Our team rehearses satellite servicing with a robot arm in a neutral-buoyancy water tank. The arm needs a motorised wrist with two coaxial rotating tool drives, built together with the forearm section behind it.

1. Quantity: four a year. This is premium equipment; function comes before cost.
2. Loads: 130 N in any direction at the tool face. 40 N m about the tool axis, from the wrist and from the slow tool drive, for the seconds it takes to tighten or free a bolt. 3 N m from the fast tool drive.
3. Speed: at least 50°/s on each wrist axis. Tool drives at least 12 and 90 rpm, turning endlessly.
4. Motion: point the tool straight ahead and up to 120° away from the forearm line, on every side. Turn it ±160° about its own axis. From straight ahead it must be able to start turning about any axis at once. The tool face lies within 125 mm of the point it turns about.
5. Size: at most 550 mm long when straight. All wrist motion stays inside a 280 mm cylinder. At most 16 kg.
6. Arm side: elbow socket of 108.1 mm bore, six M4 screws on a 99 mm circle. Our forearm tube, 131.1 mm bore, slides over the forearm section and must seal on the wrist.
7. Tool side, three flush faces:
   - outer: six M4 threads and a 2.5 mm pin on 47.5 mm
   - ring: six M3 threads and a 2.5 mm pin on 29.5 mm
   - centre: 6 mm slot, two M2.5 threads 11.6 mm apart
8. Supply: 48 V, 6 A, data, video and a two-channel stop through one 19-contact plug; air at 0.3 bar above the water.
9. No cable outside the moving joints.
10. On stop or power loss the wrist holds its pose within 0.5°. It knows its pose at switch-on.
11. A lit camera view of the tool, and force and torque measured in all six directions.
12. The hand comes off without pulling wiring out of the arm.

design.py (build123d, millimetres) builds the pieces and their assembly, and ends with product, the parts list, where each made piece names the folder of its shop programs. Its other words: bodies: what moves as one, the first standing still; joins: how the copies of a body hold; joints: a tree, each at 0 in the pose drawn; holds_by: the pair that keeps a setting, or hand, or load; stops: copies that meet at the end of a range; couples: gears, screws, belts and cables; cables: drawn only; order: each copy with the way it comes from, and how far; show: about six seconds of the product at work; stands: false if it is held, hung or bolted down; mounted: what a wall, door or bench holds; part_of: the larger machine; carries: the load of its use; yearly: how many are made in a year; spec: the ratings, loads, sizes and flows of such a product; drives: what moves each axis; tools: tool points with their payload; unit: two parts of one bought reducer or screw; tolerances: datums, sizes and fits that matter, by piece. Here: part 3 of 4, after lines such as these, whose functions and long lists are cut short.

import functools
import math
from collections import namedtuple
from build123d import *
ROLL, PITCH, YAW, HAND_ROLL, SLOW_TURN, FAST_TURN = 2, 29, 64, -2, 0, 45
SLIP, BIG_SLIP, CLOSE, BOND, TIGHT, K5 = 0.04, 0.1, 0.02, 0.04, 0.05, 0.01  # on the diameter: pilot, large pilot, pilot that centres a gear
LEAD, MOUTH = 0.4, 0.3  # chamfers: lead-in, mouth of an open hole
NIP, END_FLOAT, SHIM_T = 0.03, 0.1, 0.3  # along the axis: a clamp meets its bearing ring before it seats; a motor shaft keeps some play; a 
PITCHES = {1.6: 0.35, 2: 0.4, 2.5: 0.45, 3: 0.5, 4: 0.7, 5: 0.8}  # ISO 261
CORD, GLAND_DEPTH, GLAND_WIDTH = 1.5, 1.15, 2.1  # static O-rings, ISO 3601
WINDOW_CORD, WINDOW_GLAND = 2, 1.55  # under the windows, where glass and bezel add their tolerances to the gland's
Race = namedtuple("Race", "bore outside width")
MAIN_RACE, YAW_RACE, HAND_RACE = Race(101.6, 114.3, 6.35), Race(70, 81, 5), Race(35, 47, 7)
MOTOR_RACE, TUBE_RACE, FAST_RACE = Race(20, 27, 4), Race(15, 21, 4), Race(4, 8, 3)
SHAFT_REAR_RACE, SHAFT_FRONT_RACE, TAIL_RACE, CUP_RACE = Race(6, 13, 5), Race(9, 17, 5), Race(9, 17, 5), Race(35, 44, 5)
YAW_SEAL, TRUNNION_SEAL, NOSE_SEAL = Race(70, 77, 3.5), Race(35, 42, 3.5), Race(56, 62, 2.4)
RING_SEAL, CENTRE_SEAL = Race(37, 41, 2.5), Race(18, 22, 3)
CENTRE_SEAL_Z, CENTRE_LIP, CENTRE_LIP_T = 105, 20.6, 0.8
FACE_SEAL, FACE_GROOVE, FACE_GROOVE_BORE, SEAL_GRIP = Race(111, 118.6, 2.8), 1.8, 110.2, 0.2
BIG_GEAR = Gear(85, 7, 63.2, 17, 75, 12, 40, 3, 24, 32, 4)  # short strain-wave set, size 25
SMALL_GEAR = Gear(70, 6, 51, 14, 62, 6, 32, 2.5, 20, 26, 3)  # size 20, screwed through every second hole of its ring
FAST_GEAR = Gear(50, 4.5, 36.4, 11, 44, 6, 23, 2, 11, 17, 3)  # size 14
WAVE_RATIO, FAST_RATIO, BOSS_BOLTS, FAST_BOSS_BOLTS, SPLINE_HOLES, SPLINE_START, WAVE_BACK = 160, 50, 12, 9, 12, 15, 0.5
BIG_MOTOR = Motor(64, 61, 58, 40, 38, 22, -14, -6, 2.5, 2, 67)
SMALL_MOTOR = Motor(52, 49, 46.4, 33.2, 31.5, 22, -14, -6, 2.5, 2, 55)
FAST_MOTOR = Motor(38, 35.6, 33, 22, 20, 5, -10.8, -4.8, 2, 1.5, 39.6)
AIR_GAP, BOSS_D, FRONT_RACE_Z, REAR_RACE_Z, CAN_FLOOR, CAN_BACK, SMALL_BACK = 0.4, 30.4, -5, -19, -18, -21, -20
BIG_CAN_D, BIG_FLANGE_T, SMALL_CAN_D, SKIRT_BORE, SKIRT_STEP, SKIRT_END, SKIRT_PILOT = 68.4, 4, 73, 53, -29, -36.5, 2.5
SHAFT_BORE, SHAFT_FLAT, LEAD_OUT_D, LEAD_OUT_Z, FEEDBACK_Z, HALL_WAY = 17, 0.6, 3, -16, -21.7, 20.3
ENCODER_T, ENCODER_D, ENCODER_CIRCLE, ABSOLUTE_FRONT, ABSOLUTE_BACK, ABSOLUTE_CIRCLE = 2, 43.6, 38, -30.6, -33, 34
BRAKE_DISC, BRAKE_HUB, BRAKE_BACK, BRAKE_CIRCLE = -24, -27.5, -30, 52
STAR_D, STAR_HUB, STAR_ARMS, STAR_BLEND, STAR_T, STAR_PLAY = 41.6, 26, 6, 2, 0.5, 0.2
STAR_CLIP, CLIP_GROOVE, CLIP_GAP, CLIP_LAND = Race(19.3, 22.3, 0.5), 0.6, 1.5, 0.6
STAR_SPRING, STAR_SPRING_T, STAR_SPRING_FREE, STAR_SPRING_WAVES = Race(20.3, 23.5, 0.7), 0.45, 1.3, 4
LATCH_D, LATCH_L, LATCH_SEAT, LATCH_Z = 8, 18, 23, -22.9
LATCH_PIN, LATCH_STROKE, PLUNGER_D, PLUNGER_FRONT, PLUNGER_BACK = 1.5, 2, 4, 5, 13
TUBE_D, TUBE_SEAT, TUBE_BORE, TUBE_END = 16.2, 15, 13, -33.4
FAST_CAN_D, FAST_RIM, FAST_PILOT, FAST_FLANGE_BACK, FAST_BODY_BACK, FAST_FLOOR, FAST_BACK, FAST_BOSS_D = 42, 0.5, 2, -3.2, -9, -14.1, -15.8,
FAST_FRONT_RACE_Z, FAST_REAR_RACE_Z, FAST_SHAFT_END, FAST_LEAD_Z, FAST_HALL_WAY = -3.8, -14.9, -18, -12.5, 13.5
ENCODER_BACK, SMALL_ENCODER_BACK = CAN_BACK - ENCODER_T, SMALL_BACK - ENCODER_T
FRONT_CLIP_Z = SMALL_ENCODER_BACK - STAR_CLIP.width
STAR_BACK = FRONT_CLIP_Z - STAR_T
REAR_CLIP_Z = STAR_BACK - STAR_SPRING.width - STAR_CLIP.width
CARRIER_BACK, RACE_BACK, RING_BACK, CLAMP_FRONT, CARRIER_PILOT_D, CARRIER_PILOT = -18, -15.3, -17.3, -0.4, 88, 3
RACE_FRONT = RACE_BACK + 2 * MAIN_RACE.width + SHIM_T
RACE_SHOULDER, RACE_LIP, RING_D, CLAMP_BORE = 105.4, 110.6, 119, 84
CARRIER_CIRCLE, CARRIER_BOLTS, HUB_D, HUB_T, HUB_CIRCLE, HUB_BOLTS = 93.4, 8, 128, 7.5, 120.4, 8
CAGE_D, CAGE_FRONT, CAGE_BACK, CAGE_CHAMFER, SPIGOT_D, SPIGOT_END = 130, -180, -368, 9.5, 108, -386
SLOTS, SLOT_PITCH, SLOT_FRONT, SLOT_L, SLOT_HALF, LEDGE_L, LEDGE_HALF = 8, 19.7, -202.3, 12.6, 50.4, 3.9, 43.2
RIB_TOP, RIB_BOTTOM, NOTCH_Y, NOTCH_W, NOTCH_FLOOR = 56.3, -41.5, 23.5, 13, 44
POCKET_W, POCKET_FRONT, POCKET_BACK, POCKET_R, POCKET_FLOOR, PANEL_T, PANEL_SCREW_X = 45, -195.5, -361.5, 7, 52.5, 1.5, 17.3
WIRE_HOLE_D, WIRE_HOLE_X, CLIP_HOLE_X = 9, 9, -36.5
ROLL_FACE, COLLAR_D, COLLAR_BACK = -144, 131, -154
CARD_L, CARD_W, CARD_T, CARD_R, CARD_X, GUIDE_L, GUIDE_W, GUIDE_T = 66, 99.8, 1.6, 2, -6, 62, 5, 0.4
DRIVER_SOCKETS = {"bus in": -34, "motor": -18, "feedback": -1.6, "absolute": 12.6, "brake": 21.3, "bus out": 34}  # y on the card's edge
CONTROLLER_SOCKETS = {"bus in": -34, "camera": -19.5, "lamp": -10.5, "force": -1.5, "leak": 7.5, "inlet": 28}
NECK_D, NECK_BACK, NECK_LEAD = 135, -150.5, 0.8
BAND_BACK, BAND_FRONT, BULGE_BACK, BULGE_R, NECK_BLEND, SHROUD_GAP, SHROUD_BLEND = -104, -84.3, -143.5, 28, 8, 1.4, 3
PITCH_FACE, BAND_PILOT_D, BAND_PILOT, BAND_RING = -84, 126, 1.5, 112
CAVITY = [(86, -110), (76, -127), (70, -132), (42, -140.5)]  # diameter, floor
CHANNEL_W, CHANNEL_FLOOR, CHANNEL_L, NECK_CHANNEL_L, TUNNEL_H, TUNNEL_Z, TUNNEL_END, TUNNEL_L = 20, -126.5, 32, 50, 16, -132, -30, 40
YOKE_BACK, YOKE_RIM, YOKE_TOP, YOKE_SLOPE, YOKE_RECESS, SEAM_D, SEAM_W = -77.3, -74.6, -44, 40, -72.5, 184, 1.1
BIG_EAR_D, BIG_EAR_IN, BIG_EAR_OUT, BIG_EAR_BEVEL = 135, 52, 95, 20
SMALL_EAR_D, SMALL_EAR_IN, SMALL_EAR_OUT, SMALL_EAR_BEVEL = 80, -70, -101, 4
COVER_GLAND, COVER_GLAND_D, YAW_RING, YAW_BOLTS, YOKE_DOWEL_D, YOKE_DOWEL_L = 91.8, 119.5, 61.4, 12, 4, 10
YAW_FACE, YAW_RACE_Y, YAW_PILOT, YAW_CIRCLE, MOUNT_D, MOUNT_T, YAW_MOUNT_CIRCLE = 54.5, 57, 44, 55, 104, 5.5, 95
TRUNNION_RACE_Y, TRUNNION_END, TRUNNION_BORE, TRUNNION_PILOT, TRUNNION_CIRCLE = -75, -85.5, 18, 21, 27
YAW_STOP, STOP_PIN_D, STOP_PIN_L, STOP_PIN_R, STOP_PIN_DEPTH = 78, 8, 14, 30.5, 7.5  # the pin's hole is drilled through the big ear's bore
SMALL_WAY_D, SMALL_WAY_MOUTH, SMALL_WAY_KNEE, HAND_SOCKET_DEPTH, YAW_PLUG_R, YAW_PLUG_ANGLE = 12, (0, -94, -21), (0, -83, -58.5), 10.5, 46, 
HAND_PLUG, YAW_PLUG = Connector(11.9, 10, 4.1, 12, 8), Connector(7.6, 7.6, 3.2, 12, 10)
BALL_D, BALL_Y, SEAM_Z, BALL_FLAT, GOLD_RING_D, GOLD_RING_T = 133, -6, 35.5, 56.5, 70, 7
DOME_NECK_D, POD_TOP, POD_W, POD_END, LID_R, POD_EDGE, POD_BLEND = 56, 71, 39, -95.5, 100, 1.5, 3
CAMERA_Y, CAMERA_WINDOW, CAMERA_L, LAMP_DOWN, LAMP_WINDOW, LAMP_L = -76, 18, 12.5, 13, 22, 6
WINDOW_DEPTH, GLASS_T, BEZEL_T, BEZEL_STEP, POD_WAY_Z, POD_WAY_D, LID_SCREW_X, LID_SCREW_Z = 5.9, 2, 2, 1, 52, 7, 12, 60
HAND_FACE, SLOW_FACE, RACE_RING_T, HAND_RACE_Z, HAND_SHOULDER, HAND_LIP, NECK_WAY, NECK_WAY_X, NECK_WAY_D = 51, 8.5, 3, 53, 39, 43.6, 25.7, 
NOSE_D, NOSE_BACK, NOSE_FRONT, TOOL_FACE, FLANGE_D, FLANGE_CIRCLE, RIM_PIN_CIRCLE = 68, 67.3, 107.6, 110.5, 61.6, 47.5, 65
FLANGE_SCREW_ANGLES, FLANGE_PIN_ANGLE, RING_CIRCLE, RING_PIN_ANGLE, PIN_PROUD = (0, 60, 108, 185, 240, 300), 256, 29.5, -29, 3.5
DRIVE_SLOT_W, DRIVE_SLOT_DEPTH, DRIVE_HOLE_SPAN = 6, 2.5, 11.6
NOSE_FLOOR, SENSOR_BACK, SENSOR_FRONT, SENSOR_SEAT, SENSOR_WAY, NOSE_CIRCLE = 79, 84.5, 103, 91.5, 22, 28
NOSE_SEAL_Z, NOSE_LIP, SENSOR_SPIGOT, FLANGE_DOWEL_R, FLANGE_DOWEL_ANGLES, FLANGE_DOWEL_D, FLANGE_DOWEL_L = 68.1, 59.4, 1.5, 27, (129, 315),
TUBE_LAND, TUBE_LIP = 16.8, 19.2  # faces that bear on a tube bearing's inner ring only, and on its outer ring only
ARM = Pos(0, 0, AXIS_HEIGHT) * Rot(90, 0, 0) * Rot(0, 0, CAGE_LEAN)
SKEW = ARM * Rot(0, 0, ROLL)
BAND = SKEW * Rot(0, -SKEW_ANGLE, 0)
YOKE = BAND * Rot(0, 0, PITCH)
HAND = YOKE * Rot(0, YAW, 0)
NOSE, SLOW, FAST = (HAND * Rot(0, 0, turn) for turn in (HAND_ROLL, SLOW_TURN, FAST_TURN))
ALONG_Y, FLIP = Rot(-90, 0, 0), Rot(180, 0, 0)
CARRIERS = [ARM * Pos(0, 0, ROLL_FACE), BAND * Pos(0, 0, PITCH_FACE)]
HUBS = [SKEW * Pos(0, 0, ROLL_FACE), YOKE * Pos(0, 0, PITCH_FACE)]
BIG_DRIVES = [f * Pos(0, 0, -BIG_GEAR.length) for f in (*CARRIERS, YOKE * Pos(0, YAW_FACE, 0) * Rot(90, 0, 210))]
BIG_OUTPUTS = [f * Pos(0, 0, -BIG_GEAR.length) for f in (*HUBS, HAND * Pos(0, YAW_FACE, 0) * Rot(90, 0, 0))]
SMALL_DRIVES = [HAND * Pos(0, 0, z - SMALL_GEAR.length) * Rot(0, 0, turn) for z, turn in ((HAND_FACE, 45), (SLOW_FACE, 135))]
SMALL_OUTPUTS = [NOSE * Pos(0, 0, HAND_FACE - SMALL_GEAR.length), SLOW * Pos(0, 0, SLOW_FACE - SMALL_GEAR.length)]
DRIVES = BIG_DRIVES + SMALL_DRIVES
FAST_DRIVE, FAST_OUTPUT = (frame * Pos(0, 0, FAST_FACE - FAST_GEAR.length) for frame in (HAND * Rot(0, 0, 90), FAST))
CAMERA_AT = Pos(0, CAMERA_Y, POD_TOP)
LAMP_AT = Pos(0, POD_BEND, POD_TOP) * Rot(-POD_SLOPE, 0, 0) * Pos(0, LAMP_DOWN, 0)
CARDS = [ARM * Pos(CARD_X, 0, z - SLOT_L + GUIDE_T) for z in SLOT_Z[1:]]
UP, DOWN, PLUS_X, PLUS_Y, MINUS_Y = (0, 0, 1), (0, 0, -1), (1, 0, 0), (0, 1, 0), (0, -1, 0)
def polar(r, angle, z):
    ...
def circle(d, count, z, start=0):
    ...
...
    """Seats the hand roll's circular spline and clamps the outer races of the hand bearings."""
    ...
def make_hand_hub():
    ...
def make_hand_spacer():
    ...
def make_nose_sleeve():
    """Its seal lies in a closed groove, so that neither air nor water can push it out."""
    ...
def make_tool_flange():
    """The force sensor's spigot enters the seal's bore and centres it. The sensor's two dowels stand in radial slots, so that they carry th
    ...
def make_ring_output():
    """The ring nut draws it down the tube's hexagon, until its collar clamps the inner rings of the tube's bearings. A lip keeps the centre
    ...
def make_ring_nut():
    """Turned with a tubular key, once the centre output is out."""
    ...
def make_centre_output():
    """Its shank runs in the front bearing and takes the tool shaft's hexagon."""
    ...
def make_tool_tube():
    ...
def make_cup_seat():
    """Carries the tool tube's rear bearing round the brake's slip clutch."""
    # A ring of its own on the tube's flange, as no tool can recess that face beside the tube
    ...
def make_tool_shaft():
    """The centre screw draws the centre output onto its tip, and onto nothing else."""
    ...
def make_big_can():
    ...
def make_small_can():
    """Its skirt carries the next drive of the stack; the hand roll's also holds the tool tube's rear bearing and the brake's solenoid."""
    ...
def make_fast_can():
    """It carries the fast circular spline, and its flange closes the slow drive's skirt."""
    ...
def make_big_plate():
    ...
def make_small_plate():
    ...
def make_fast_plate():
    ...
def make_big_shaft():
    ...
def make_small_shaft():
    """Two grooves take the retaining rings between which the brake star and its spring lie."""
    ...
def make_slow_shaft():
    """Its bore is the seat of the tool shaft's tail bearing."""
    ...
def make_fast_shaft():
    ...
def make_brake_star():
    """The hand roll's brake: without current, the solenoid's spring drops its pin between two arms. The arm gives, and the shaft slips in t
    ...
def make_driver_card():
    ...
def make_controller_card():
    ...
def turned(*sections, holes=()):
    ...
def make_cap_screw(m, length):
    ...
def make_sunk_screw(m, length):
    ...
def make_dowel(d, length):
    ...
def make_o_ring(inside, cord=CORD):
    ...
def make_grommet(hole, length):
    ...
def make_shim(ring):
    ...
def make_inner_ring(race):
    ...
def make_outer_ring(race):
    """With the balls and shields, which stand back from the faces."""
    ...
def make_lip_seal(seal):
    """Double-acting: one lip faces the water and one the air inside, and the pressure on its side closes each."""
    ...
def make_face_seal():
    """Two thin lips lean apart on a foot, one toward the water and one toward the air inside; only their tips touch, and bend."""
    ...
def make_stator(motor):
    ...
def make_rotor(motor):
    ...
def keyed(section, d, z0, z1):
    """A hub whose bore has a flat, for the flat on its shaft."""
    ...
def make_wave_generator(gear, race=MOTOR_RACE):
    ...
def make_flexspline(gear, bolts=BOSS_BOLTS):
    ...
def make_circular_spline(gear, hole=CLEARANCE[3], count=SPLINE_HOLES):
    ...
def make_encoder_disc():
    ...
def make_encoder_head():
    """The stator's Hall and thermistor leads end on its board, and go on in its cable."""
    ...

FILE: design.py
def make_brake_body():
    """Coil, springs, armature and pressure plate; it stands over the encoder."""
    with BuildPart() as brake:
        turn(outline((45, CAN_BACK), (66, CAN_BACK), (66, BRAKE_BACK, 0.5), (27, BRAKE_BACK), (27, -26.2), (45, -26.2)))
        block(-40, 0, 3, 7, ENCODER_BACK - 0.2, CAN_BACK)
        drill([clear(3, circle(BRAKE_CIRCLE, 3, BRAKE_BACK), UP, CAN_BACK - BRAKE_BACK, sunk=True), plain(2, circle(ABSOLUTE_CIRCLE, 2, BRAKE_BACK, 90), UP, 3.8)])
    return brake.part


def make_brake_disc():
    return keyed(outline((0, BRAKE_DISC), (44, BRAKE_DISC), (44, -26), (26, -26), (26, BRAKE_HUB), (0, BRAKE_HUB)), MOTOR_RACE.bore, BRAKE_BACK, CAN_BACK)


def make_brake_solenoid():
    guide, room, front = LATCH_PIN + SLIP, PLUNGER_D + SLIP, PLUNGER_FRONT - LATCH_STROKE
    return turned(outline((guide, 0), (LATCH_D - BOND, 0, 0.3), (LATCH_D - BOND, LATCH_L), (0, LATCH_L), (0, PLUNGER_BACK), (room, PLUNGER_BACK), (room, front), (guide, front)))


def make_brake_pin():
    """The solenoid's plunger, drawn back."""
    tip = STAR_D / 2 + 0.3 - LATCH_SEAT
    return turned(outline((0, tip), (LATCH_PIN, tip, 0.2), (LATCH_PIN, PLUNGER_FRONT), (PLUNGER_D, PLUNGER_FRONT), (PLUNGER_D, PLUNGER_BACK), (0, PLUNGER_BACK)))


def make_star_clip():
    with BuildPart() as clip:
        turn(annulus(STAR_CLIP.bore, STAR_CLIP.outside, 0, STAR_CLIP.width))
        block(0, STAR_CLIP.outside, -CLIP_GAP / 2, CLIP_GAP / 2, 0, STAR_CLIP.width)
    return clip.part


def make_star_spring():
    """As fitted: pressed down from its free height."""
    rise = (STAR_SPRING.width - STAR_SPRING_T) / 2
    corners = ((STAR_SPRING.bore, 0), (STAR_SPRING.outside, 0), (STAR_SPRING.outside, STAR_SPRING_T), (STAR_SPRING.bore, STAR_SPRING_T))
    waves = [Edge.make_spline([polar(d / 2, a, z + rise * (1 + math.cos(math.radians(STAR_SPRING_WAVES * a)))) for a in range(0, 360, 5)], periodic=True) for d, z in corners]
    with BuildPart() as spring:
        add(Solid(Shell([Face.make_surface_from_curves(waves[k - 1], wave) for k, wave in enumerate(waves)])))
    return spring.part


def make_absolute_ring():
    return turned(annulus(TUBE_SEAT, 24, ABSOLUTE_BACK, ABSOLUTE_FRONT))


def make_absolute_head():
    return turned(outline((24.4, ABSOLUTE_FRONT), (28, ABSOLUTE_FRONT), (28, BRAKE_BACK), (40, BRAKE_BACK), (40, ABSOLUTE_BACK), (24.4, ABSOLUTE_BACK)),
                  holes=[clear(2, circle(ABSOLUTE_CIRCLE, 2, ABSOLUTE_BACK, 90), UP, 3, sunk=True)])


def make_ring_rotor(height):
    """The turning part of a ring encoder or a slip ring."""
    return turned(annulus(HAND_SHOULDER, 47, 0.4, height - 0.2))


def make_ring_stator(height):
    return turned(annulus(47.4, 55.5, 0, height), holes=[plain(NECK_WAY_D, [(-NECK_WAY_X, -NECK_WAY, 0)], UP, height)] * (height == RING_ENCODER_T))


def make_fast_magnet():
    return turned(annulus(FAST_RACE.bore, 9, FAST_SHAFT_END, FAST_BACK - 0.4))


def make_fast_sensor():
    with BuildPart() as head:
        turn(outline((0, FAST_SHAFT_END - 0.3), (9.6, FAST_SHAFT_END - 0.3), (9.6, FAST_BACK), (17, FAST_BACK), (17, FAST_SHAFT_END - 1.2), (0, FAST_SHAFT_END - 1.2)))
        block(-FAST_HALL_WAY - 2, -6, -3.5, 3.5, FAST_BACK - ENCODER_T, FAST_BACK, Mode.ADD)
    return head.part


def make_force_sensor():
    return turned(annulus(23, 60 - SLIP, SENSOR_BACK, SENSOR_FRONT, LEAD), annulus(RING_SEAL.bore + 1, RING_SEAL.outside - SLIP, SENSOR_FRONT, RING_SEAL_Z),
                  holes=[clear(3, circle(FLANGE_CIRCLE, 6, SENSOR_FRONT, 30), DOWN, SENSOR_FRONT - SENSOR_BACK, spot=6, spot_depth=SENSOR_FRONT - SENSOR_SEAT),
                         plain(3, [polar(FLANGE_CIRCLE / 2, a, SENSOR_FRONT) for a in FLANGE_SCREW_ANGLES], DOWN, 8), SENSOR_DOWEL_HOLES])


def make_camera():
    front = -WINDOW_DEPTH
    return turned(outline((0, front - CAMERA_L), (CAMERA_WINDOW - 4.1, front - CAMERA_L), (CAMERA_WINDOW - 4.1, front), (10, front), (7, front - 1), (0, front - 0.6)))


def make_lamp():
    front = -WINDOW_DEPTH
    return turned(outline((0, front - LAMP_L), (LAMP_WINDOW - 4.1, front - LAMP_L), (LAMP_WINDOW - 4.1, front), (LAMP_WINDOW - 5, front), (4, front - 4), (3, front - 2), (0, front - 1.5)))


def make_window(window):
    return turned(annulus(0, window - 0.2, WINDOW_GLAND - WINDOW_DEPTH, BEZEL_BACK))


def make_card_guide():
    """A spring channel that grips the card's edge and leads its heat to the ledge. Its closed far end stops the card."""
    with BuildPart() as guide:
        block(-GUIDE_L / 2, CARD_L / 2 + GUIDE_T, SLOT_HALF - GUIDE_W, SLOT_HALF - 0.03, -GUIDE_T, CARD_T + GUIDE_T - 0.1, Mode.ADD)
        block(-GUIDE_L, CARD_L / 2, 0, SLOT_HALF - 0.03 - GUIDE_T, 0, CARD_T - 0.1)
    return guide.part


def make_leak_probe():
    with BuildPart() as probe:
        turn(annulus(BIG_GEAR.outside - 8, BIG_GEAR.outside - BOND, SLOT_FRONT + 3, SLOT_FRONT + 15))
        block(8, 20, 0, CAGE_D, CAGE_BACK, 0, Mode.INTERSECT)
    return probe.part


def connector(section, flat):
    """One half of an in-line connector, keyed by a flat along its side."""
    with BuildPart() as half:
        turn(section)
        split(bisect_by=Plane.YZ.offset(flat), keep=Keep.BOTTOM)
    return half.part


def make_socket(c):
    nose = 2 * c.flat - 1.4
    return connector(outline((0, -c.socket_l), (c.socket, -c.socket_l, 0.3), (c.socket, 0), (nose, 0, 0.3), (nose, -4), (0, -4)), c.flat)


def make_plug(c):
    nose = 2 * c.flat - 1.4 + CLOSE
    return connector(outline((0, -3.5), (nose, -3.5, 0.3), (nose, 0), (c.plug, 0), (c.plug, c.plug_l, 0.3), (0, c.plug_l)), c.flat - 0.1)


def make_elbow_plug():
    return turned(outline((0, 0), (20, 0), (24, 14), (24, 28), (30, 28, 1), (30, 44, 1), (24, 44), (24, 34), (0, 34)))


# ---------------------------------------------------------------- places of the copies
def seated(frames, holes, depth=0):
    """A screw's place in each hole: its head bears that far down the hole, and its shank points the same way."""
    way = Vector(holes.way)
    return [frame * Plane(Vector(p) + way * depth, z_dir=-way).location for frame in frames for p in holes.places]

def from_behind(frames, d, count, z, start=0):
    return seated(frames, plain(0, circle(d, count, z, start), UP, 0))


def in_wall(frames, d, z, under):
    """A grommet's place, that far under the -x side of a can."""
    return [frame * Plane((under - d / 2, 0, z), z_dir=PLUS_X).location for frame in frames]


def stacked(frames, *heights):
    return [frame * Pos(0, 0, z) for frame in frames for z in heights]


EAR, BALL_SIDE, BALL_CENTRE = YOKE * ALONG_Y, HAND * ALONG_Y, HAND * Pos(0, BALL_Y, 0)
MAIN_RACES = stacked(CARRIERS, RACE_BACK, RACE_BACK + MAIN_RACE.width)
MOTOR_RACES = stacked(DRIVES, REAR_RACE_Z, FRONT_RACE_Z)
FAST_RACES = stacked([FAST_DRIVE], FAST_REAR_RACE_Z, FAST_FRONT_RACE_Z)
HAND_RACES = stacked([HAND], HAND_RACE_Z + HAND_RACE.width, HAND_RACE_Z) + stacked([EAR], TRUNNION_RACE_Y - HAND_RACE.width)
TUBE_RACES = stacked([HAND], TUBE_RACE_Z, TUBE_RACE_Z + TUBE_RACE.width)
SHAFT_REAR_AT, SHAFT_FRONT_AT, TAIL_AT, CUP_AT = stacked([HAND], SHAFT_REAR_Z, FRONT_SEAT, TAIL_RACE_Z, CUP_RACE_Z)
ENCODERS = BIG_DRIVES + stacked(SMALL_DRIVES, SMALL_BACK - CAN_BACK)
HALL_WAYS = [*(frame * Pos(-HALL_WAY, 0, CAN_BACK) for frame in ENCODERS), FAST_DRIVE * Pos(-FAST_HALL_WAY, 0, FAST_BACK)]
STAR_CLIPS = [SMALL_DRIVES[0] * Pos(0, 0, z) for z in (FRONT_CLIP_Z, REAR_CLIP_Z)]
LATCH_AT = SMALL_DRIVES[0] * Plane((0, -LATCH_SEAT, LATCH_Z), z_dir=MINUS_Y).location
HAND_PLUG_AT = YOKE * Plane(SMALL_WAY_MOUTH, x_dir=PLUS_X, z_dir=-Vector(YOKE_WAYS[2].way)).location * Pos(0, 0, -HAND_SOCKET_DEPTH)
YAW_PLUG_AT = EAR * Rot(0, 0, YAW_PLUG_ANGLE) * Plane((YAW_PLUG_R, 0, YAW_MOUNT_Y + MOUNT_T + YAW_PLUG.flat), x_dir=DOWN, z_dir=MINUS_Y).location
SHIMS = {"Main inner": Race(MAIN_RACE.bore + 0.1, RACE_SHOULDER, SHIM_T), "Main outer": Race(RACE_LIP, MAIN_RACE.outside - 0.1, SHIM_T),
         "Hand inner": Race(HAND_RACE.bore + 0.1, HAND_SHOULDER, SHIM_T), "Hand outer": Race(HAND_LIP, HAND_RACE.outside - 0.1, SHIM_T),
         "Tube inner": Race(TUBE_RACE.bore + 0.1, TUBE_LAND, SHIM_T), "Tube outer": Race(TUBE_LIP, TUBE_RACE.outside - 0.1, SHIM_T),
         "Yaw": Race(YAW_RACE.outside - 3.6, YAW_RACE.outside - 0.1, SHIM_T)}
RING_ENCODERS = [EAR * Pos(0, 0, TRUNNION_RACE_Y - HAND_RACE.width) * FLIP, HAND * Pos(0, 0, POD_TOP)]
RING_ENCODER_T, SLIP_RING_T = 3, 4.4
PLUG_AT = Pos(20, 528, 15) * Rot(0, 0, 165) * Rot(-90, 0, 0)

if __name__ == "__main__":
    assembly = Compound(children=[
        ARM * make_cage(),  # Cage-1
        ARM * Pos(0, POCKET_FLOOR, (POCKET_FRONT + POCKET_BACK) / 2) * ALONG_Y * make_cage_plate(),  # Cage plate-1
        *[at * make_cap_screw(1.6, 5) for at in seated([ARM], CAGE_HOLES[2], -PANEL_T)],  # Plate screw
        CARDS[0] * make_controller_card(),  # Controller card-1
        *[at * make_driver_card() for at in CARDS[1:]],  # Driver card
        *[at * side * make_card_guide() for at in CARDS for side in (Location(), Pos(0, 0, CARD_T - 0.1) * FLIP)],  # Card guide
        ARM * make_leak_probe(),  # Leak probe-1
        PLUG_AT * make_elbow_plug(),  # Elbow plug-1
        ARM * make_dark_spacer(),  # Dark spacer-1
        ARM * make_roll_flange(),  # Roll flange-1
        *[at * make_cap_screw(4, 20) for at in seated([ARM], GOLD_HOLES[0], GOLD_HOLES[0].spot_depth)],  # Cage screw
        *[at * make_face_seal() for at in stacked(CARRIERS, CARRIER_BACK - FACE_GROOVE)],  # Face seal
        *[at * make_gear_carrier() for at in CARRIERS],  # Gear carrier
        *[at * make_inner_ring(MAIN_RACE) for at in MAIN_RACES],  # Main bearing inner
        *[at * make_outer_ring(MAIN_RACE) for at in MAIN_RACES],  # Main bearing outer
        *[at * make_shim(SHIMS["Main inner"]) for at in stacked(CARRIERS, RACE_FRONT - SHIM_T)],  # Main inner shim
        *[at * make_shim(SHIMS["Main outer"]) for at in stacked(CARRIERS, RACE_FRONT - SHIM_T)],  # Main outer shim
        *[at * make_race_clamp() for at in CARRIERS],  # Race clamp
        *[at * make_sunk_screw(2, 6) for at in seated(CARRIERS, CLAMP_HOLES[1])],  # Clamp screw
        *[at * make_sunk_screw(3, 25) for at in seated(CARRIERS[:1], CLAMP_HOLES[0])],  # Roll carrier screw
        *[at * make_sunk_screw(3, 30) for at in seated(CARRIERS[1:], CLAMP_HOLES[0])],  # Pitch carrier screw
        HUBS[0] * make_coupling_ring(),  # Coupling ring-1
        HUBS[0] * make_roll_hub(),  # Roll hub-1
        HUBS[1] * make_pitch_ring(),  # Pitch ring-1
        HUBS[1] * make_pitch_hub(),  # Pitch hub-1
        *[at * make_sunk_screw(3, 12) for at in seated(HUBS, HUB_HOLES[0])],  # Hub screw
        *[at * make_cable_tube() for at in BIG_OUTPUTS[:2]],  # Cable tube
        SKEW * Pos(0, 0, (NECK_BACK + ROLL_FACE) / 2) * make_o_ring(125),  # Neck O-ring-1
        BAND * make_skew_housing(),  # Skew housing-1
        *[at * make_cap_screw(5, 16) for at in seated([BAND], HOUSING_HOLES[1], HOUSING_HOLES[1].spot_depth)],  # Neck screw
        BAND * Pos(0, 0, BAND_BACK - BAND_PILOT - GLAND_DEPTH / 2) * make_o_ring(113),  # Band O-ring-1
        BAND * make_pitch_band(),  # Pitch band-1
        YOKE * Pos(0, 0, YOKE_BACK + GLAND_DEPTH / 2) * make_o_ring(128),  # Yoke O-ring-1
        *[at * make_dowel(YOKE_DOWEL_D, YOKE_DOWEL_L) for at in seated(HUBS[1:], PITCH_RING_HOLES[3], YOKE_DOWEL_L / 2)],  # Yoke dowel
        YOKE * make_yoke(),  # Yoke-1
        EAR * Pos(0, STOP_PIN_R, SMALL_EAR_IN - STOP_PIN_DEPTH) * make_dowel(STOP_PIN_D, STOP_PIN_L),  # Yaw stop pin-1
        *[at * make_cap_screw(4, 20) for at in seated([YOKE], YOKE_HOLES[2], YOKE_HOLES[2].spot_depth)],  # Inner yoke screw
        *[at * make_cap_screw(4, 10) for at in seated([YOKE], YOKE_HOLES[3], YOKE_HOLES[3].spot_depth)],  # Outer yoke screw
        *[at * make_big_can() for at in BIG_DRIVES],  # Big can
        *[at * make_big_plate() for at in BIG_DRIVES],  # Big plate
        *[at * make_big_shaft() for at in BIG_DRIVES],  # Big shaft
        *[at * make_stator(BIG_MOTOR) for at in BIG_DRIVES],  # Big stator
        *[at * make_rotor(BIG_MOTOR) for at in BIG_DRIVES],  # Big rotor
        *[at * make_wave_generator(BIG_GEAR) for at in BIG_DRIVES],  # Big wave generator
        *[at * make_flexspline(BIG_GEAR) for at in BIG_OUTPUTS],  # Big flexspline
        *[at * make_circular_spline(BIG_GEAR) for at in BIG_DRIVES[:2]],  # Big circular spline
        BIG_DRIVES[2] * make_circular_spline(BIG_GEAR, 3),  # Yaw circular spline-1
        *[at * make_cap_screw(3, 16) for at in from_behind(BIG_DRIVES[:2], BIG_GEAR.circle, BIG_GEAR.bolts, -BIG_FLANGE_T, SPLINE_START)],  # Spline screw
        *[at * make_cap_screw(3, 16) for at in seated([EAR], YAW_MOUNT_HOLES[1])],  # Spline screw
        *[at * make_cap_screw(4, 10) for at in from_behind(BIG_OUTPUTS, BIG_GEAR.boss_circle, BOSS_BOLTS, BIG_GEAR.length - BIG_GEAR.boss_t)],  # Big boss screw
        *[at * make_inner_ring(MOTOR_RACE) for at in MOTOR_RACES],  # Motor bearing inner
        *[at * make_outer_ring(MOTOR_RACE) for at in MOTOR_RACES],  # Motor bearing outer
        *[at * make_encoder_disc() for at in ENCODERS],  # Encoder disc
        *[at * make_encoder_head() for at in ENCODERS],  # Encoder head
        *[at * make_sunk_screw(2, 4) for at in from_behind(ENCODERS, ENCODER_CIRCLE, 2, ENCODER_BACK, 90)],  # Encoder screw
        *[at * make_brake_body() for at in BIG_DRIVES],  # Brake body
        *[at * make_brake_disc() for at in BIG_DRIVES],  # Brake disc
        *[at * make_sunk_screw(3, 12) for at in from_behind(BIG_DRIVES, BRAKE_CIRCLE, 3, BRAKE_BACK)],  # Brake screw
        *[at * make_absolute_ring() for at in BIG_DRIVES[:2]],  # Absolute encoder ring
        *[at * make_absolute_head() for at in BIG_DRIVES[:2]],  # Absolute encoder head
        *[at * make_sunk_screw(2, 6) for at in from_behind(BIG_DRIVES[:2], ABSOLUTE_CIRCLE, 2, ABSOLUTE_BACK, 90)],  # Head screw
        EAR * Pos(0, 0, BIG_EAR_IN + 1) * make_lip_seal(YAW_SEAL),  # Yaw seal-1
        EAR * Pos(0, 0, YAW_RACE_Y) * make_inner_ring(YAW_RACE),  # Yaw bearing inner-1
        EAR * Pos(0, 0, YAW_RACE_Y) * make_outer_ring(YAW_RACE),  # Yaw bearing outer-1
        BALL_SIDE * make_yaw_hub(),  # Yaw hub-1
        BALL_SIDE * make_yaw_pilot(),  # Yaw pilot-1
        *[at * make_sunk_screw(3, 10) for at in seated([BALL_SIDE], YAW_HUB_HOLES[0])],  # Yaw hub screw
        EAR * Pos(0, 0, YAW_RACE_Y + YAW_RACE.width) * make_shim(SHIMS["Yaw"]),  # Yaw shim-1
        EAR * make_yaw_spacer(),  # Yaw spacer-1
        EAR * make_yaw_mount(),  # Yaw mount-1
        *[at * make_cap_screw(4, 12) for at in seated([EAR], YAW_MOUNT_HOLES[0])],  # Mount screw
        YAW_PLUG_AT * make_socket(YAW_PLUG),  # Yaw socket-1
        YAW_PLUG_AT * make_plug(YAW_PLUG),  # Yaw plug-1
        EAR * Pos(0, 0, COVER_GLAND + GLAND_WIDTH / 2) * make_o_ring(119),  # Cover O-ring-1
        EAR * make_ear_cover(),  # Ear cover-1
        EAR * Pos(0, 0, SMALL_EAR_IN - 1) * FLIP * make_lip_seal(TRUNNION_SEAL),  # Trunnion seal-1
        BALL_SIDE * make_trunnion(),  # Trunnion-1
        BALL_SIDE * make_trunnion_ring(),  # Trunnion ring-1
        *[at * make_cap_screw(3, 30) for at in seated([BALL_SIDE], TRUNNION_HOLES[0])],  # Trunnion screw
        *[at * make_ring_rotor(RING_ENCODER_T) for at in RING_ENCODERS],  # Ring encoder rotor
        *[at * make_ring_stator(RING_ENCODER_T) for at in RING_ENCODERS],  # Ring encoder head
        HAND_PLUG_AT * make_socket(HAND_PLUG),  # Hand socket-1
        HAND_PLUG_AT * make_plug(HAND_PLUG),  # Hand plug-1
        EAR * Pos(0, 0, SMALL_EAR_OUT + GLAND_DEPTH / 2) * make_o_ring(60),  # Small cover O-ring-1
        EAR * make_small_cover(),  # Small cover-1
        *[at * make_sunk_screw(2.5, 8) for at in seated([EAR], SMALL_COVER_HOLES[0])],  # Cover screw
        HAND * make_hand_ball(),  # Hand ball-1
        BALL_SIDE * Pos(0, 0, BALL_TOP - GLAND_DEPTH / 2) * make_o_ring(62),  # Yaw hub O-ring-1
        BALL_SIDE * Pos(0, 0, BALL_BOTTOM + GLAND_DEPTH / 2) * make_o_ring(44),  # Ball O-ring-1
        BALL_SIDE * Pos(0, 0, TRUNNION_GLAND + GLAND_WIDTH / 2) * make_o_ring(32),  # Trunnion O-ring-1
        BALL_CENTRE * Pos(0, 0, SEAM_Z - GLAND_DEPTH / 2) * make_o_ring(102),  # Dome O-ring-1
        HAND * make_hand_dome(),  # Hand dome-1
        *[at * make_cap_screw(4, 70) for at in seated([HAND], BALL_HOLES[2], BALL_HOLES[2].spot_depth)],  # Tie screw
        HAND * CAMERA_AT * make_camera(),  # Camera-1
        HAND * CAMERA_AT * Pos(0, 0, WINDOW_GLAND / 2 - WINDOW_DEPTH) * make_o_ring(14, WINDOW_CORD),  # Camera O-ring-1
        HAND * CAMERA_AT * make_window(CAMERA_WINDOW),  # Camera window-1
        HAND * CAMERA_AT * make_camera_bezel(),  # Camera bezel-1
        HAND * LAMP_AT * make_lamp(),  # Lamp-1
        HAND * LAMP_AT * Pos(0, 0, WINDOW_GLAND / 2 - WINDOW_DEPTH) * make_o_ring(18, WINDOW_CORD),  # Lamp O-ring-1
        HAND * LAMP_AT * make_window(LAMP_WINDOW),  # Lamp window-1
        HAND * LAMP_AT * make_lamp_bezel(),  # Lamp bezel-1
        HAND * Pos(0, POD_END + GLAND_DEPTH / 2, POD_WAY_Z) * ALONG_Y * make_o_ring(7),  # Lid O-ring-1
        HAND * make_pod_lid(),  # Pod lid-1
        *[at * make_sunk_screw(2.5, 8) for at in seated([HAND], LID_HOLES[0])],  # Lid screw
        *[at * make_inner_ring(HAND_RACE) for at in HAND_RACES],  # Hand bearing inner
        *[at * make_outer_ring(HAND_RACE) for at in HAND_RACES],  # Hand bearing outer
        *[at * make_shim(SHIMS["Hand inner"]) for at in stacked([HAND], HAND_RACE_FRONT) + stacked([EAR], TRUNNION_RACE_Y - HAND_RACE.width - SHIM_T)],  # Hand inner shim
        HAND * Pos(0, 0, HAND_RACE_FRONT) * make_shim(SHIMS["Hand outer"]),  # Hand outer shim-1
        HAND * make_race_ring(),  # Race ring-1
        NOSE * make_hand_hub(),  # Hand hub-1
        NOSE * make_hand_spacer(),  # Hand spacer-1
        *[at * make_small_can() for at in SMALL_DRIVES],  # Small can
        *[at * make_small_plate() for at in SMALL_DRIVES],  # Small plate
        SMALL_DRIVES[0] * make_small_shaft(),  # Small shaft-1
        SMALL_DRIVES[1] * make_slow_shaft(),  # Slow shaft-1
        SMALL_DRIVES[0] * Pos(0, 0, STAR_BACK) * make_brake_star(),  # Brake star-1
        *[at * make_star_clip() for at in STAR_CLIPS],  # Star clip
        SMALL_DRIVES[0] * Pos(0, 0, STAR_BACK - STAR_SPRING.width) * make_star_spring(),  # Star spring-1
        LATCH_AT * make_brake_solenoid(),  # Brake solenoid-1
        LATCH_AT * make_brake_pin(),  # Brake pin-1
        *[at * make_stator(SMALL_MOTOR) for at in SMALL_DRIVES],  # Small stator
        *[at * make_rotor(SMALL_MOTOR) for at in SMALL_DRIVES],  # Small rotor
        *[at * make_wave_generator(SMALL_GEAR) for at in SMALL_DRIVES],  # Small wave generator
        *[at * make_flexspline(SMALL_GEAR) for at in SMALL_OUTPUTS],  # Small flexspline
        *[at * make_circular_spline(SMALL_GEAR) for at in SMALL_DRIVES],  # Small circular spline
        *[at * make_cap_screw(3, 6) for at in from_behind(SMALL_OUTPUTS, SMALL_GEAR.boss_circle, BOSS_BOLTS, SMALL_GEAR.length - SMALL_GEAR.boss_t)],  # Small boss screw
        *[at * make_cap_screw(3, 35) for at in seated(SMALL_DRIVES, SMALL_CAN_HOLES[0], SMALL_CAN_HOLES[0].spot_depth)],  # Stack screw
        FAST_DRIVE * make_fast_can(),  # Fast can-1
        FAST_DRIVE * make_fast_plate(),  # Fast plate-1
        FAST_DRIVE * make_fast_shaft(),  # Fast shaft-1
        FAST_DRIVE * make_stator(FAST_MOTOR),  # Fast stator-1
        FAST_DRIVE * make_rotor(FAST_MOTOR),  # Fast rotor-1
        *[at * make_inner_ring(FAST_RACE) for at in FAST_RACES],  # Fast bearing inner
        *[at * make_outer_ring(FAST_RACE) for at in FAST_RACES],  # Fast bearing outer
        FAST_DRIVE * make_fast_magnet(),  # Fast encoder magnet-1
        FAST_DRIVE * make_fast_sensor(),  # Fast encoder head-1
        FAST_DRIVE * make_wave_generator(FAST_GEAR, FAST_RACE),  # Fast wave generator-1
        FAST_OUTPUT * make_flexspline(FAST_GEAR, FAST_BOSS_BOLTS),  # Fast flexspline-1
        FAST_DRIVE * make_circular_spline(FAST_GEAR, count=FAST_GEAR.bolts),  # Fast circular spline-1
        *[at * make_cap_screw(3, 5) for at in seated([FAST], TOOL_SHAFT_HOLES[1], -FAST_GEAR.boss_t)],  # Fast boss screw
        *[at * make_cap_screw(3, 10) for at in seated([FAST_DRIVE], FAST_CAN_HOLES[1], -FAST_GEAR.ring)],  # Fast spline screw
        *[at * make_sunk_screw(3, 12) for at in seated([FAST_DRIVE], FAST_CAN_HOLES[0])],  # Fast can screw
        *[at * make_grommet(LEAD_OUT_D, 3.2) for at in in_wall(BIG_DRIVES, BIG_CAN_D, LEAD_OUT_Z, 0.1) + in_wall([FAST_DRIVE], FAST_CAN_D, FAST_LEAD_Z, 0.1)],  # Lead grommet
        *[at * make_grommet(LEAD_OUT_D, 12) for frame in SMALL_DRIVES for z in (LEAD_OUT_Z, FEEDBACK_Z) for at in in_wall([frame], SMALL_CAN_D, z, 0.1)],  # Long grommet
        *[at * make_grommet(LEAD_OUT_D, 2) for at in HALL_WAYS],  # Hall grommet
        SLOW * make_tool_tube(),  # Tool tube-1
        SLOW * make_cup_seat(),  # Cup seat-1
        FAST * make_tool_shaft(),  # Tool shaft-1
        CUP_AT * make_inner_ring(CUP_RACE),  # Cup bearing inner-1
        CUP_AT * make_outer_ring(CUP_RACE),  # Cup bearing outer-1
        TAIL_AT * make_inner_ring(TAIL_RACE),  # Tail bearing inner-1
        TAIL_AT * make_outer_ring(TAIL_RACE),  # Tail bearing outer-1
        *[at * make_inner_ring(TUBE_RACE) for at in TUBE_RACES],  # Tube bearing inner
        *[at * make_outer_ring(TUBE_RACE) for at in TUBE_RACES],  # Tube bearing outer
        HAND * Pos(0, 0, HUB_FRONT - SHIM_T) * make_shim(SHIMS["Tube inner"]),  # Tube inner shim-1
        HAND * Pos(0, 0, HUB_FRONT - SHIM_T) * make_shim(SHIMS["Tube outer"]),  # Tube outer shim-1
        SHAFT_REAR_AT * make_inner_ring(SHAFT_REAR_RACE),  # Rear bearing inner-1
        SHAFT_REAR_AT * make_outer_ring(SHAFT_REAR_RACE),  # Rear bearing outer-1
        SHAFT_FRONT_AT * make_inner_ring(SHAFT_FRONT_RACE),  # Front bearing inner-1
        SHAFT_FRONT_AT * make_outer_ring(SHAFT_FRONT_RACE),  # Front bearing outer-1
        HAND * Pos(0, 0, POD_TOP + RING_ENCODER_T) * make_ring_rotor(SLIP_RING_T),  # Slip ring rotor-1
        HAND * Pos(0, 0, POD_TOP + RING_ENCODER_T) * make_ring_stator(SLIP_RING_T),  # Slip ring case-1
        NOSE * Pos(0, 0, NOSE_SEAL_Z) * make_lip_seal(NOSE_SEAL),  # Nose seal-1
        *[at * make_dowel(3, 8) for at in seated([NOSE], HAND_HUB_HOLES[2], HAND_HUB_HOLES[2].depth)],  # Nose dowel
        NOSE * make_nose_sleeve(),  # Nose sleeve-1
        *[at * make_sunk_screw(3, 10) for at in seated([NOSE], NOSE_HOLES[0])],  # Nose screw
        *[at * make_dowel(1.5, 5) for at in seated([NOSE], NOSE_HOLES[2], NOSE_HOLES[2].depth)],  # Rim pin
        NOSE * make_force_sensor(),  # Force sensor-1
        *[at * make_cap_screw(3, 12) for at in seated([NOSE], NOSE_HOLES[1], SENSOR_BACK - SENSOR_SEAT)],  # Sensor screw
        NOSE * Pos(0, 0, SENSOR_FRONT + 1.5 + GLAND_WIDTH / 2) * make_o_ring(59),  # Flange O-ring-1
        NOSE * Pos(0, 0, RING_SEAL_Z) * make_lip_seal(RING_SEAL),  # Ring seal-1

        *[at * make_dowel(FLANGE_DOWEL_D, FLANGE_DOWEL_L) for at in seated([NOSE], SENSOR_DOWEL_HOLES, SENSOR_DOWEL_HOLES.spot_depth)],  # Flange dowel
        NOSE * make_tool_flange(),  # Tool flange-1
        *[at * make_cap_screw(3, 10) for at in seated([NOSE], FLANGE_HOLES[0], FLANGE_HOLES[0].spot_depth)],  # Flange screw
        *[at * make_dowel(2.5, 8) for at in seated([NOSE], FLANGE_HOLES[2], 8 - PIN_PROUD) + seated([SLOW], RING_OUTPUT_HOLES[1], 8 - PIN_PROUD)],  # Index pin
        SLOW * make_ring_output(),  # Ring output-1
        SLOW * make_ring_nut(),  # Ring nut-1
        SLOW * Pos(0, 0, CENTRE_SEAL_Z) * make_lip_seal(CENTRE_SEAL),  # Centre seal-1
        FAST * make_centre_output(),  # Centre output-1
        FAST * Pos(0, 0, TOOL_FACE - DRIVE_SLOT_DEPTH - CENTRE_OUTPUT_HOLES[1].spot_depth) * make_cap_screw(2, 6),  # Centre screw-1
    ])


# ---------------------------------------------------------------- harness
def laid(body, frame, *spots):
    return [(body, Vector(point(frame, *spot))) for spot in spots]


def cable(d, colour, corners):
    """Straight runs from corner to corner, with a bend of a little over three diameters at each."""
    runs = [b - a for (_, a), (_, b) in zip(corners, corners[1:])]
    wanted = [0, *(3.4 * d * math.tan(math.radians(a.get_angle(b)) / 2) for a, b in zip(runs, runs[1:])), 0]
    room = [min(1, run.length / (a + b + 1e-6)) for run, a, b in zip(runs, wanted, wanted[1:])]
    bends = [0, *(t * min(a, b) for t, a, b in zip(wanted[1:], room, room[1:])), 0]
    through = []
    for k, run in enumerate(runs):
        way = run.normalized()
        for (body, corner), off in ((corners[k], bends[k]), (corners[k + 1], -bends[k + 1])):
            if not through or (corner + way * off - Vector(through[-1][1])).length > 0.3:
                through.append([body, tuple(corner + way * off), tuple(way)])
    return {"d": d, "finish": f"{colour} plastic", "through": through}


def draped(d, colour, start, spots, end):
    """A loose wire of the forearm, on a smooth curve from the end of a laid cable through these spots."""
    points = [Vector(start["through"][-1][1]), *map(Vector, spots), Vector(end[0])]
    bows = [["forearm", tuple(b), tuple(((b - a).normalized() + (c - b).normalized()).normalized())] for a, b, c in zip(points, points[1:], points[2:])]
    return {"d": d, "finish": f"{colour} plastic", "through": [*start["through"], *bows, ["forearm", *end]]}


# Each cable keeps one place in the bundle, from its middle outward; the nineteen fill a third of a cable tube. A cable is drawn in with its contacts crimped on,
# and these then click into the keyed plug for its socket on a card; those plugs are not drawn
LANE = 2.1
LANES = [(0, 0, 0), *circle(2 * LANE, 6, 0), *circle(2 * LANE * math.sqrt(3), 6, 0, 30), *circle(4 * LANE, 6, 0)]
SOCKET_X, SOCKET_Z, EXIT_Z = -CARD_L / 2 + 1, CARD_T + 2, SLOT_FRONT - 8


def from_card(card, socket, a, b):
    """Out of a card's socket, along the cage's open side, and in through the first slot."""
    y, x = (DRIVER_SOCKETS if card else CONTROLLER_SOCKETS)[socket], RIB_BOTTOM - 5 - 2.2 * card
    return laid("forearm", CARDS[card], (SOCKET_X, y, SOCKET_Z), (x - CARD_X, y, SOCKET_Z)) + laid("forearm", ARM, (x, b, EXIT_Z - a))


def through_roll(card, socket, lane):
    a, b, _ = LANES[lane]
    z = (ROLL_FACE + HUB_T + CHANNEL_FLOOR) / 2 - 0.9 * a
    return from_card(card, socket, a, 4 * b) + laid("forearm", ARM, (a, b, EXIT_Z - a)) + laid("skew link", ARM, (a, b, z)) + laid("skew link", SKEW, (55 + 0.4 * a, 1.6 * b, z))


def through_pitch(card, socket, lane, side):
    a, b, _ = LANES[lane]
    z, across = CAVITY[-1][1] + 2.2 - 0.25 * a, point(Rot(0, 0, -PITCH), a, b, 0)
    return (through_roll(card, socket, lane) + laid("skew link", BAND, (-36, 1.4 * b, z + 2 - 0.3 * a), (-22, b, z), (a, b, z))
            + laid("yoke", YOKE, (*across[:2], YOKE_RECESS - 1.8 - 0.2 * side * across[1]), (across[0] * (0.8 - 0.2 * side), 53 * side + 2, YOKE_RECESS - 1.8 - 0.2 * side * across[1])))


def up_small_ear(card, socket, lane, u, v):
    return through_pitch(card, socket, lane, -1) + laid("yoke", YOKE, (u, -82.5 - 0.7 * v, -58.8 - 0.7 * v)) + laid("yoke", HAND_PLUG_AT, (u, -v, -HAND_PLUG.socket_l))


def to_hand(wire, card, socket, lane, tail):
    """From a card to the socket in the small ear; and from the hand's plug through the trunnion into the ball."""
    u, v, _ = point(Rot(0, 0, -PITCH), *LANES[lane])
    into_ball = laid("yoke", HAND_PLUG_AT, (u, -v, HAND_PLUG.plug_l)) + laid("yoke", YOKE, (u, -92 - v, v)) + laid("hand", YOKE, (u, -45.5, v))
    return [cable(*wire, up_small_ear(card, socket, lane, u, v)), cable(*wire, into_ball + tail)]


def ends(socket):
    """Where a big module's cable meets its motor, encoder, brake or absolute encoder, from the module's -x side."""
    return {"motor": (-BIG_MOTOR.turns_out / 2, 0, LEAD_OUT_Z), "feedback": (-21.2, 5, CAN_BACK - 1.1), "brake": (-32.7, -5, -24.5), "absolute": (-19.6, -4.5, -31.7)}[socket]


def to_yaw(socket, lane, side):
    """From its card to the socket on the yaw mount; and from the yaw module's plug to the module."""
    x, y, z = ends(socket)
    rise = laid("yoke", EAR, (1.8 * side, 56, YAW_MOUNT_Y), (3 + 1.8 * side, 53.5, 89 + side), (22, 44 + side, 89 + side))
    back, front = (laid("yoke", YAW_PLUG_AT, (0, 1.9 * side, end), (0, 1.9 * side, end + lead)) for end, lead in ((-YAW_PLUG.socket_l, -6), (YAW_PLUG.plug_l, 4)))
    return [cable(*WIRES[socket], through_pitch(3, socket, lane, 1) + rise + back[::-1]),
            cable(*WIRES[socket], front + laid("yoke", EAR, (52 + side, -2, 89 + side)) + laid("yoke", BIG_DRIVES[2], (-48, y, z), (x, y, z)))]


def round_ball(frame, socket):
    """Round the stack and through a small can's wall, to its stator or to the rim of its encoder's head."""
    r, z = (SMALL_MOTOR.turns_out / 2, LEAD_OUT_Z) if socket == "motor" else (ENCODER_D / 2, FEEDBACK_Z)
    return laid("hand", frame, (-45, 0, z), (-r, 0, z))


def under_stack(x, *spots):
    return laid("hand", HAND, (x, -41, -43), *((x, y, z) for y, z in spots))


# Twisted cores with thin PTFE walls: three of AWG 24 for a motor, eight of AWG 30 for feedback, four of AWG 30 for a sensor or the camera, two of AWG 28 for a brake
WIRES = {"motor": (2, "red"), "feedback": (1.8, "white"), "brake": (1.4, "yellow"), "absolute": (1.4, "blue")}
CABLES = []
for k, (socket, wire) in enumerate(WIRES.items()):
    x, y, z = ends(socket)
    CABLES.append(cable(*wire, from_card(1, socket, 0, y) + laid("forearm", ARM, (-33, y, EXIT_Z)) + laid("forearm", BIG_DRIVES[0], (-38.6, y, -38), (-38.6, y, z), (x, y, z))))
    dip = [(-39.5, y, -29.5), (-39.5, y, z)] if socket == "motor" else [(-44, y, -27.5), (-36, y, z)] if socket == "feedback" else [(-42, y, min(z, -26.5))]
    CABLES.append(cable(*wire, through_roll(2, socket, (16, 15, 17, 18)[k]) + laid("skew link", BIG_DRIVES[1], *dip, (x, y, z))))
CABLES += [*to_yaw("motor", 11, 0), *to_yaw("feedback", 12, 1), *to_yaw("brake", 13, -1)]
CABLES.append(cable(*WIRES["absolute"], up_small_ear(3, "absolute", 14, 5, 0) + laid("yoke", HAND_PLUG_AT, (5, 0, 5))
                    + laid("yoke", YOKE, (25.7, -92, 0), (25.7, TRUNNION_RACE_Y - HAND_RACE.width - RING_ENCODER_T, 0))))
for k, frame in enumerate(SMALL_DRIVES):
    for socket, lane in (("motor", 0), ("feedback", 2)):
        CABLES += to_hand(WIRES[socket], 4 + k, socket, lane + k, round_ball(frame, socket))
CABLES += [
    *to_hand(WIRES["brake"], 4, "brake", 10, laid("hand", LATCH_AT, (0, 0, LATCH_L + 6), (0, 0, LATCH_L))),
    *to_hand(WIRES["motor"], 6, "motor", 4, under_stack(0, (-29, -55)) + laid("hand", FAST_DRIVE, (-FAST_MOTOR.turns_out / 2, 0, FAST_LEAD_Z))),
    *to_hand(WIRES["feedback"], 6, "feedback", 5, under_stack(2.1, (-29.5, -54.3), (-19.5, -59.4), (-FAST_HALL_WAY - 2, -59.4))),
    *to_hand((1.4, "black"), 0, "camera", 6, laid("hand", HAND, (0, -45, 30), (0, -45, 49.5), (0, CAMERA_Y, 49.5), (0, CAMERA_Y, POD_TOP - WINDOW_DEPTH - CAMERA_L))),
    *to_hand((1, "orange"), 0, "lamp", 7, laid("hand", HAND, (2, -45.5, 30), (2, -46.6, 50.5))),
    *(part for colour, card, socket, lane, x, z in (("blue", 4, "absolute", 8, NECK_WAY_X, POD_TOP), ("green", 0, "force", 9, -NECK_WAY_X, POD_TOP + RING_ENCODER_T))
      for part in to_hand((1.4, colour), card, socket, lane, laid("hand", HAND, (x, -43, 42), (x, -36, 48), (x, 0.25 - NECK_WAY, 55.2), (x, 0.25 - NECK_WAY, z)))),
    cable(1.4, "green", laid("nose", NOSE, (SENSOR_WAY, 0, POD_TOP + RING_ENCODER_T + SLIP_RING_T - 0.2), (SENSOR_WAY, 0, SENSOR_BACK))),
]
# The Hall and thermistor leads go through each can's back wall, from the stator to the encoder's head.
for body, way, motor, back in zip(("forearm", "skew link", "yoke", "hand", "hand", "hand"), HALL_WAYS, (*[BIG_MOTOR] * 3, *[SMALL_MOTOR] * 2, FAST_MOTOR),
                                  (*[CAN_BACK] * 3, *[SMALL_BACK] * 2, FAST_BACK)):
    CABLES.append(cable(1.6, "white", laid(body, way, (0, 0, motor.back - motor.turns - back), (0, 0, 0))))
for k, (one, other) in enumerate(zip(CARDS, CARDS[1:])):
    y = DRIVER_SOCKETS["bus out" if k % 2 else "bus in"]
    CABLES.append(cable(3, "grey", laid("forearm", one, (SOCKET_X, y, SOCKET_Z), (SOCKET_X - 15, y, SOCKET_Z)) + laid("forearm", other, (SOCKET_X - 15, y, SOCKET_Z), (SOCKET_X, y, SOCKET_Z))))

# The thick red line brings air at 0.3 bar over the water; the cable ways lead it to every room. It holds once the arm's tube is over the cage
TRAIL = [(-89, 299, 100), (-100, 358, 105), (-91, 418, 112), (-68, 474, 122), (-32, 513, 128), (12, 549, 124), (53, 580, 100), (58, 596, 58), (36, 572, 24)]
AIR_LINE = [(-97, 319, 97), (-111, 363, 102), (-101, 425, 115), (-87, 482, 128), (-58, 523, 138), (-8, 548, 142), (53, 551, 140), (101, 540, 132)]
AIR_END = ((135, 514, 122), (0.7, -0.7, -0.2))
TRAIL_COLOURS = ["red", "red", "white", "white", "orange", "white", "yellow", "yellow", "green", "white", "blue", "white"]
for k, colour in enumerate(TRAIL_COLOURS):
    y, z = CONTROLLER_SOCKETS["inlet"] + 3 * (k % 6 - 2.5), SOCKET_Z + 3 * (k // 6)
    lay = [polar(7 + 2.5 * (k % 3) + 2.5 * n * (n < 7), 150 * k + 40 * n, 0) for n in range(len(TRAIL))]
    CABLES.append(draped(1.6, colour, cable(1.6, colour, laid("forearm", CARDS[0], (SOCKET_X, y, z), (SOCKET_X - 12, y, z))),
                         [(px + u, py, pz + 0.6 * v) for (px, py, pz), (u, v, _) in zip(TRAIL, lay)], (point(PLUG_AT, *polar(7.5, 150 * k + 280, 0)), heading(PLUG_AT, *UP))))
CABLES.append(draped(5, "red", cable(5, "red", laid("forearm", ARM, (-20, 34, EXIT_Z), (-50, 34, EXIT_Z))), AIR_LINE, AIR_END))

# The leak probe's pair lies along the recessed plate and comes back round the spigot to the controller.
for x, colour in ((0.7, "green"), (-0.7, "orange")):
    top, back = POCKET_FLOOR + PANEL_T + 3, SPIGOT_END - 8
    CABLES.append(cable(1.2, colour, laid("forearm", ARM, (8, 39, POCKET_FRONT + 3 + x), (x, 39, POCKET_FRONT + 3 + x), (x, top, POCKET_FRONT - 3.2), (x - 5, top, -250),
                                          (x - 13, top + 3, -315), (x - WIRE_HOLE_X, top, POCKET_BACK + 3.2), (x - WIRE_HOLE_X, 38, POCKET_BACK - 10), (-25, 12 + x, back),
                                          (-67.5, 8 + x, back))
                        + laid("forearm", CARDS[0], (-66, CONTROLLER_SOCKETS["leak"] + x, SOCKET_Z), (SOCKET_X, CONTROLLER_SOCKETS["leak"] + x, SOCKET_Z))))


# ---------------------------------------------------------------- the product
def copies(name, count, batch=0):
    """The names of one batch of copies of a piece."""
    return [f"{name}-{batch * count + k + 1}" for k in range(count)]


def nth(k, *names):
    return [f"{name}-{k}" for name in names]


def bearing(name, k):
    return nth(k, f"{name} bearing inner", f"{name} bearing outer")


def made(material, finish, *names):
    return {name: {"folder": name.lower().replace(" ", "_"), "material": material, "finish": finish} for name in names}


def bought(what, material, finish, grams, threads={}):
    return {name: {"bought": what, "material": material, "finish": finish, "grams": g, **({"threads": threads[name]} if name in threads else {})} for name, g in grams.items()}


def standard(sizes, finish):
    return {name: {"bought": size, "finish": finish} for size, names in sizes.items() for name in names}


def sealing_screw(name, m, length, grams):
    return bought(f"self-sealing socket cap screw M{m} x {length}, A4-100, with an NBR O-ring under its head", "stainless steel 316", "stainless steel", {name: grams},
                  {name: [{"male": True, "d": m, "pitch": PITCHES[m], "from": (0, 0, 0), "to": (0, 0, -length)}]})


def races(name, what, race, grams):
    return bought(f"{what} {race.bore} x {race.outside} x {race.width}", "bearing steel 100Cr6", "steel", {f"{name} bearing inner": 0.4 * grams, f"{name} bearing outer": 0.6 * grams})


def shim(name, ring):
    return bought(f"laminated shim ring {ring.bore:g} x {ring.outside:g} x 0.6, peelable in steps of 0.025", "stainless steel 304", "stainless steel",
                  {f"{name} shim": round(0.0062 * (ring.outside ** 2 - ring.bore ** 2) * ring.width, 1)})


def seal(name, size, grams, what="double-acting NBR rotary lip seal"):
    return bought(f"{what} {size.bore} x {size.outside} x {size.width}", "rubber NBR", "black rubber", {name: grams})


def threads(*tables):
    return [{"male": False, "d": h.tap, "pitch": PITCHES[h.tap], "from": tuple(Vector(p) + Vector(h.way) * h.spot_depth), "to": tuple(Vector(p) + Vector(h.way) * h.tap_depth)}
            for h in tables if h.tap for p in h.places]


def put(names, frame=None, way=UP, travel=60):
    return {"put": [names] if isinstance(names, str) else names, **({"from": heading(frame, *way), "travel": travel} if frame else {})}


def group(name, first, *steps):
    return {"group": name, "steps": [put(first), *steps]}


def motor_group(name, size, k, n, frame, *more):
    """Builds motor n, the k-th of its size."""
    grommets = nth(k, "Lead grommet") if size == "Big" else copies("Long grommet", 2, k - 1)
    return [group(f"{name} rotor", SHAFTS[n - 1], put(f"{size} rotor-{k}", frame), put(bearing("Motor", 2 * n - 1), frame, DOWN), put(bearing("Motor", 2 * n), frame)),
            group(f"{name} motor", f"{size} can-{k}", put(grommets, frame, (-1, 0, 0), 20), put(f"Hall grommet-{n}", frame, DOWN), put(f"{size} stator-{k}", frame),
                  put(f"@{name} rotor", frame), put(f"{size} plate-{k}", frame), put(f"{size} wave generator-{k}", frame), put(nth(n, "Encoder disc", "Encoder head"), frame, DOWN),
                  put(copies("Encoder screw", 2, n - 1), frame, DOWN), *more)]


def braked(k):
    return put(nth(k, "Brake body", "Brake disc"), BIG_DRIVES[k - 1], DOWN), put(copies("Brake screw", 3, k - 1), BIG_DRIVES[k - 1], DOWN)


def main_joint(name, k, ring, hub, screws):
    """The roll or the pitch joint is built on the bench, where both its ends are in reach, and goes in whole."""
    frame = BIG_DRIVES[k - 1]
    return [*motor_group(name, "Big", k, k, frame, *braked(k)),
            group(f"{name} output", hub, put(f"Cable tube-{k}", frame, DOWN), put(f"Big flexspline-{k}", frame, DOWN, 80), put(copies("Big boss screw", BOSS_BOLTS, k - 1), frame, DOWN, 80)),
            group(f"{name} joint", f"Gear carrier-{k}",
                  *(put(names, frame, DOWN) for names in (f"Big circular spline-{k}", f"@{name} motor", copies("Spline screw", BIG_GEAR.bolts, k - 1))),
                  *(put(names, frame, UP, 90) for names in (ring, bearing("Main", 2 * k - 1), bearing("Main", 2 * k), nth(k, "Main inner shim", "Main outer shim"), f"Race clamp-{k}",
                                                            copies("Clamp screw", 2, k - 1), f"@{name} output", copies("Hub screw", HUB_BOLTS, k - 1))),
                  *(put(names, frame, DOWN) for names in (nth(k, "Absolute encoder ring", "Absolute encoder head"), copies("Head screw", 2, k - 1)))),
            *(put(names, frame, UP, 90) for names in (f"Face seal-{k}", f"@{name} joint", copies(screws, CARRIER_BOLTS)))]


def motor_case(size, k, n):
    return [*nth(k, f"{size} can", f"{size} plate", f"{size} stator"), *nth(n, "Encoder head", "Hall grommet"), *copies("Encoder screw", 2, n - 1), *copies("Motor bearing outer", 2, n - 1)]


def motor_rotor(size, k, n):
    return [SHAFTS[n - 1], *nth(k, f"{size} rotor", f"{size} wave generator"), f"Encoder disc-{n}", *copies("Motor bearing inner", 2, n - 1), *ON_SHAFT[n - 1]]


def main_output(k):
    return [*nth(k, "Big flexspline", "Cable tube", "Absolute encoder ring", "Main outer shim"), *copies("Big boss screw", BOSS_BOLTS, k - 1), *copies("Hub screw", HUB_BOLTS, k - 1),
            *copies("Main bearing outer", 2, k - 1)]


def hinge(name, on, moves, frame, swing=0, posed=0):
    return {"name": name, "type": "hinge", "on": on, "moves": moves, "at": point(frame, 0, 0, 0), "axis": heading(frame, *UP), **({"range": [-swing - posed, swing - posed]} if swing else {})}


SOFT_ALLOY, HARD_ALLOY, STAINLESS = "aluminium 6061-T6", "aluminium 7075-T6", "stainless steel 303"
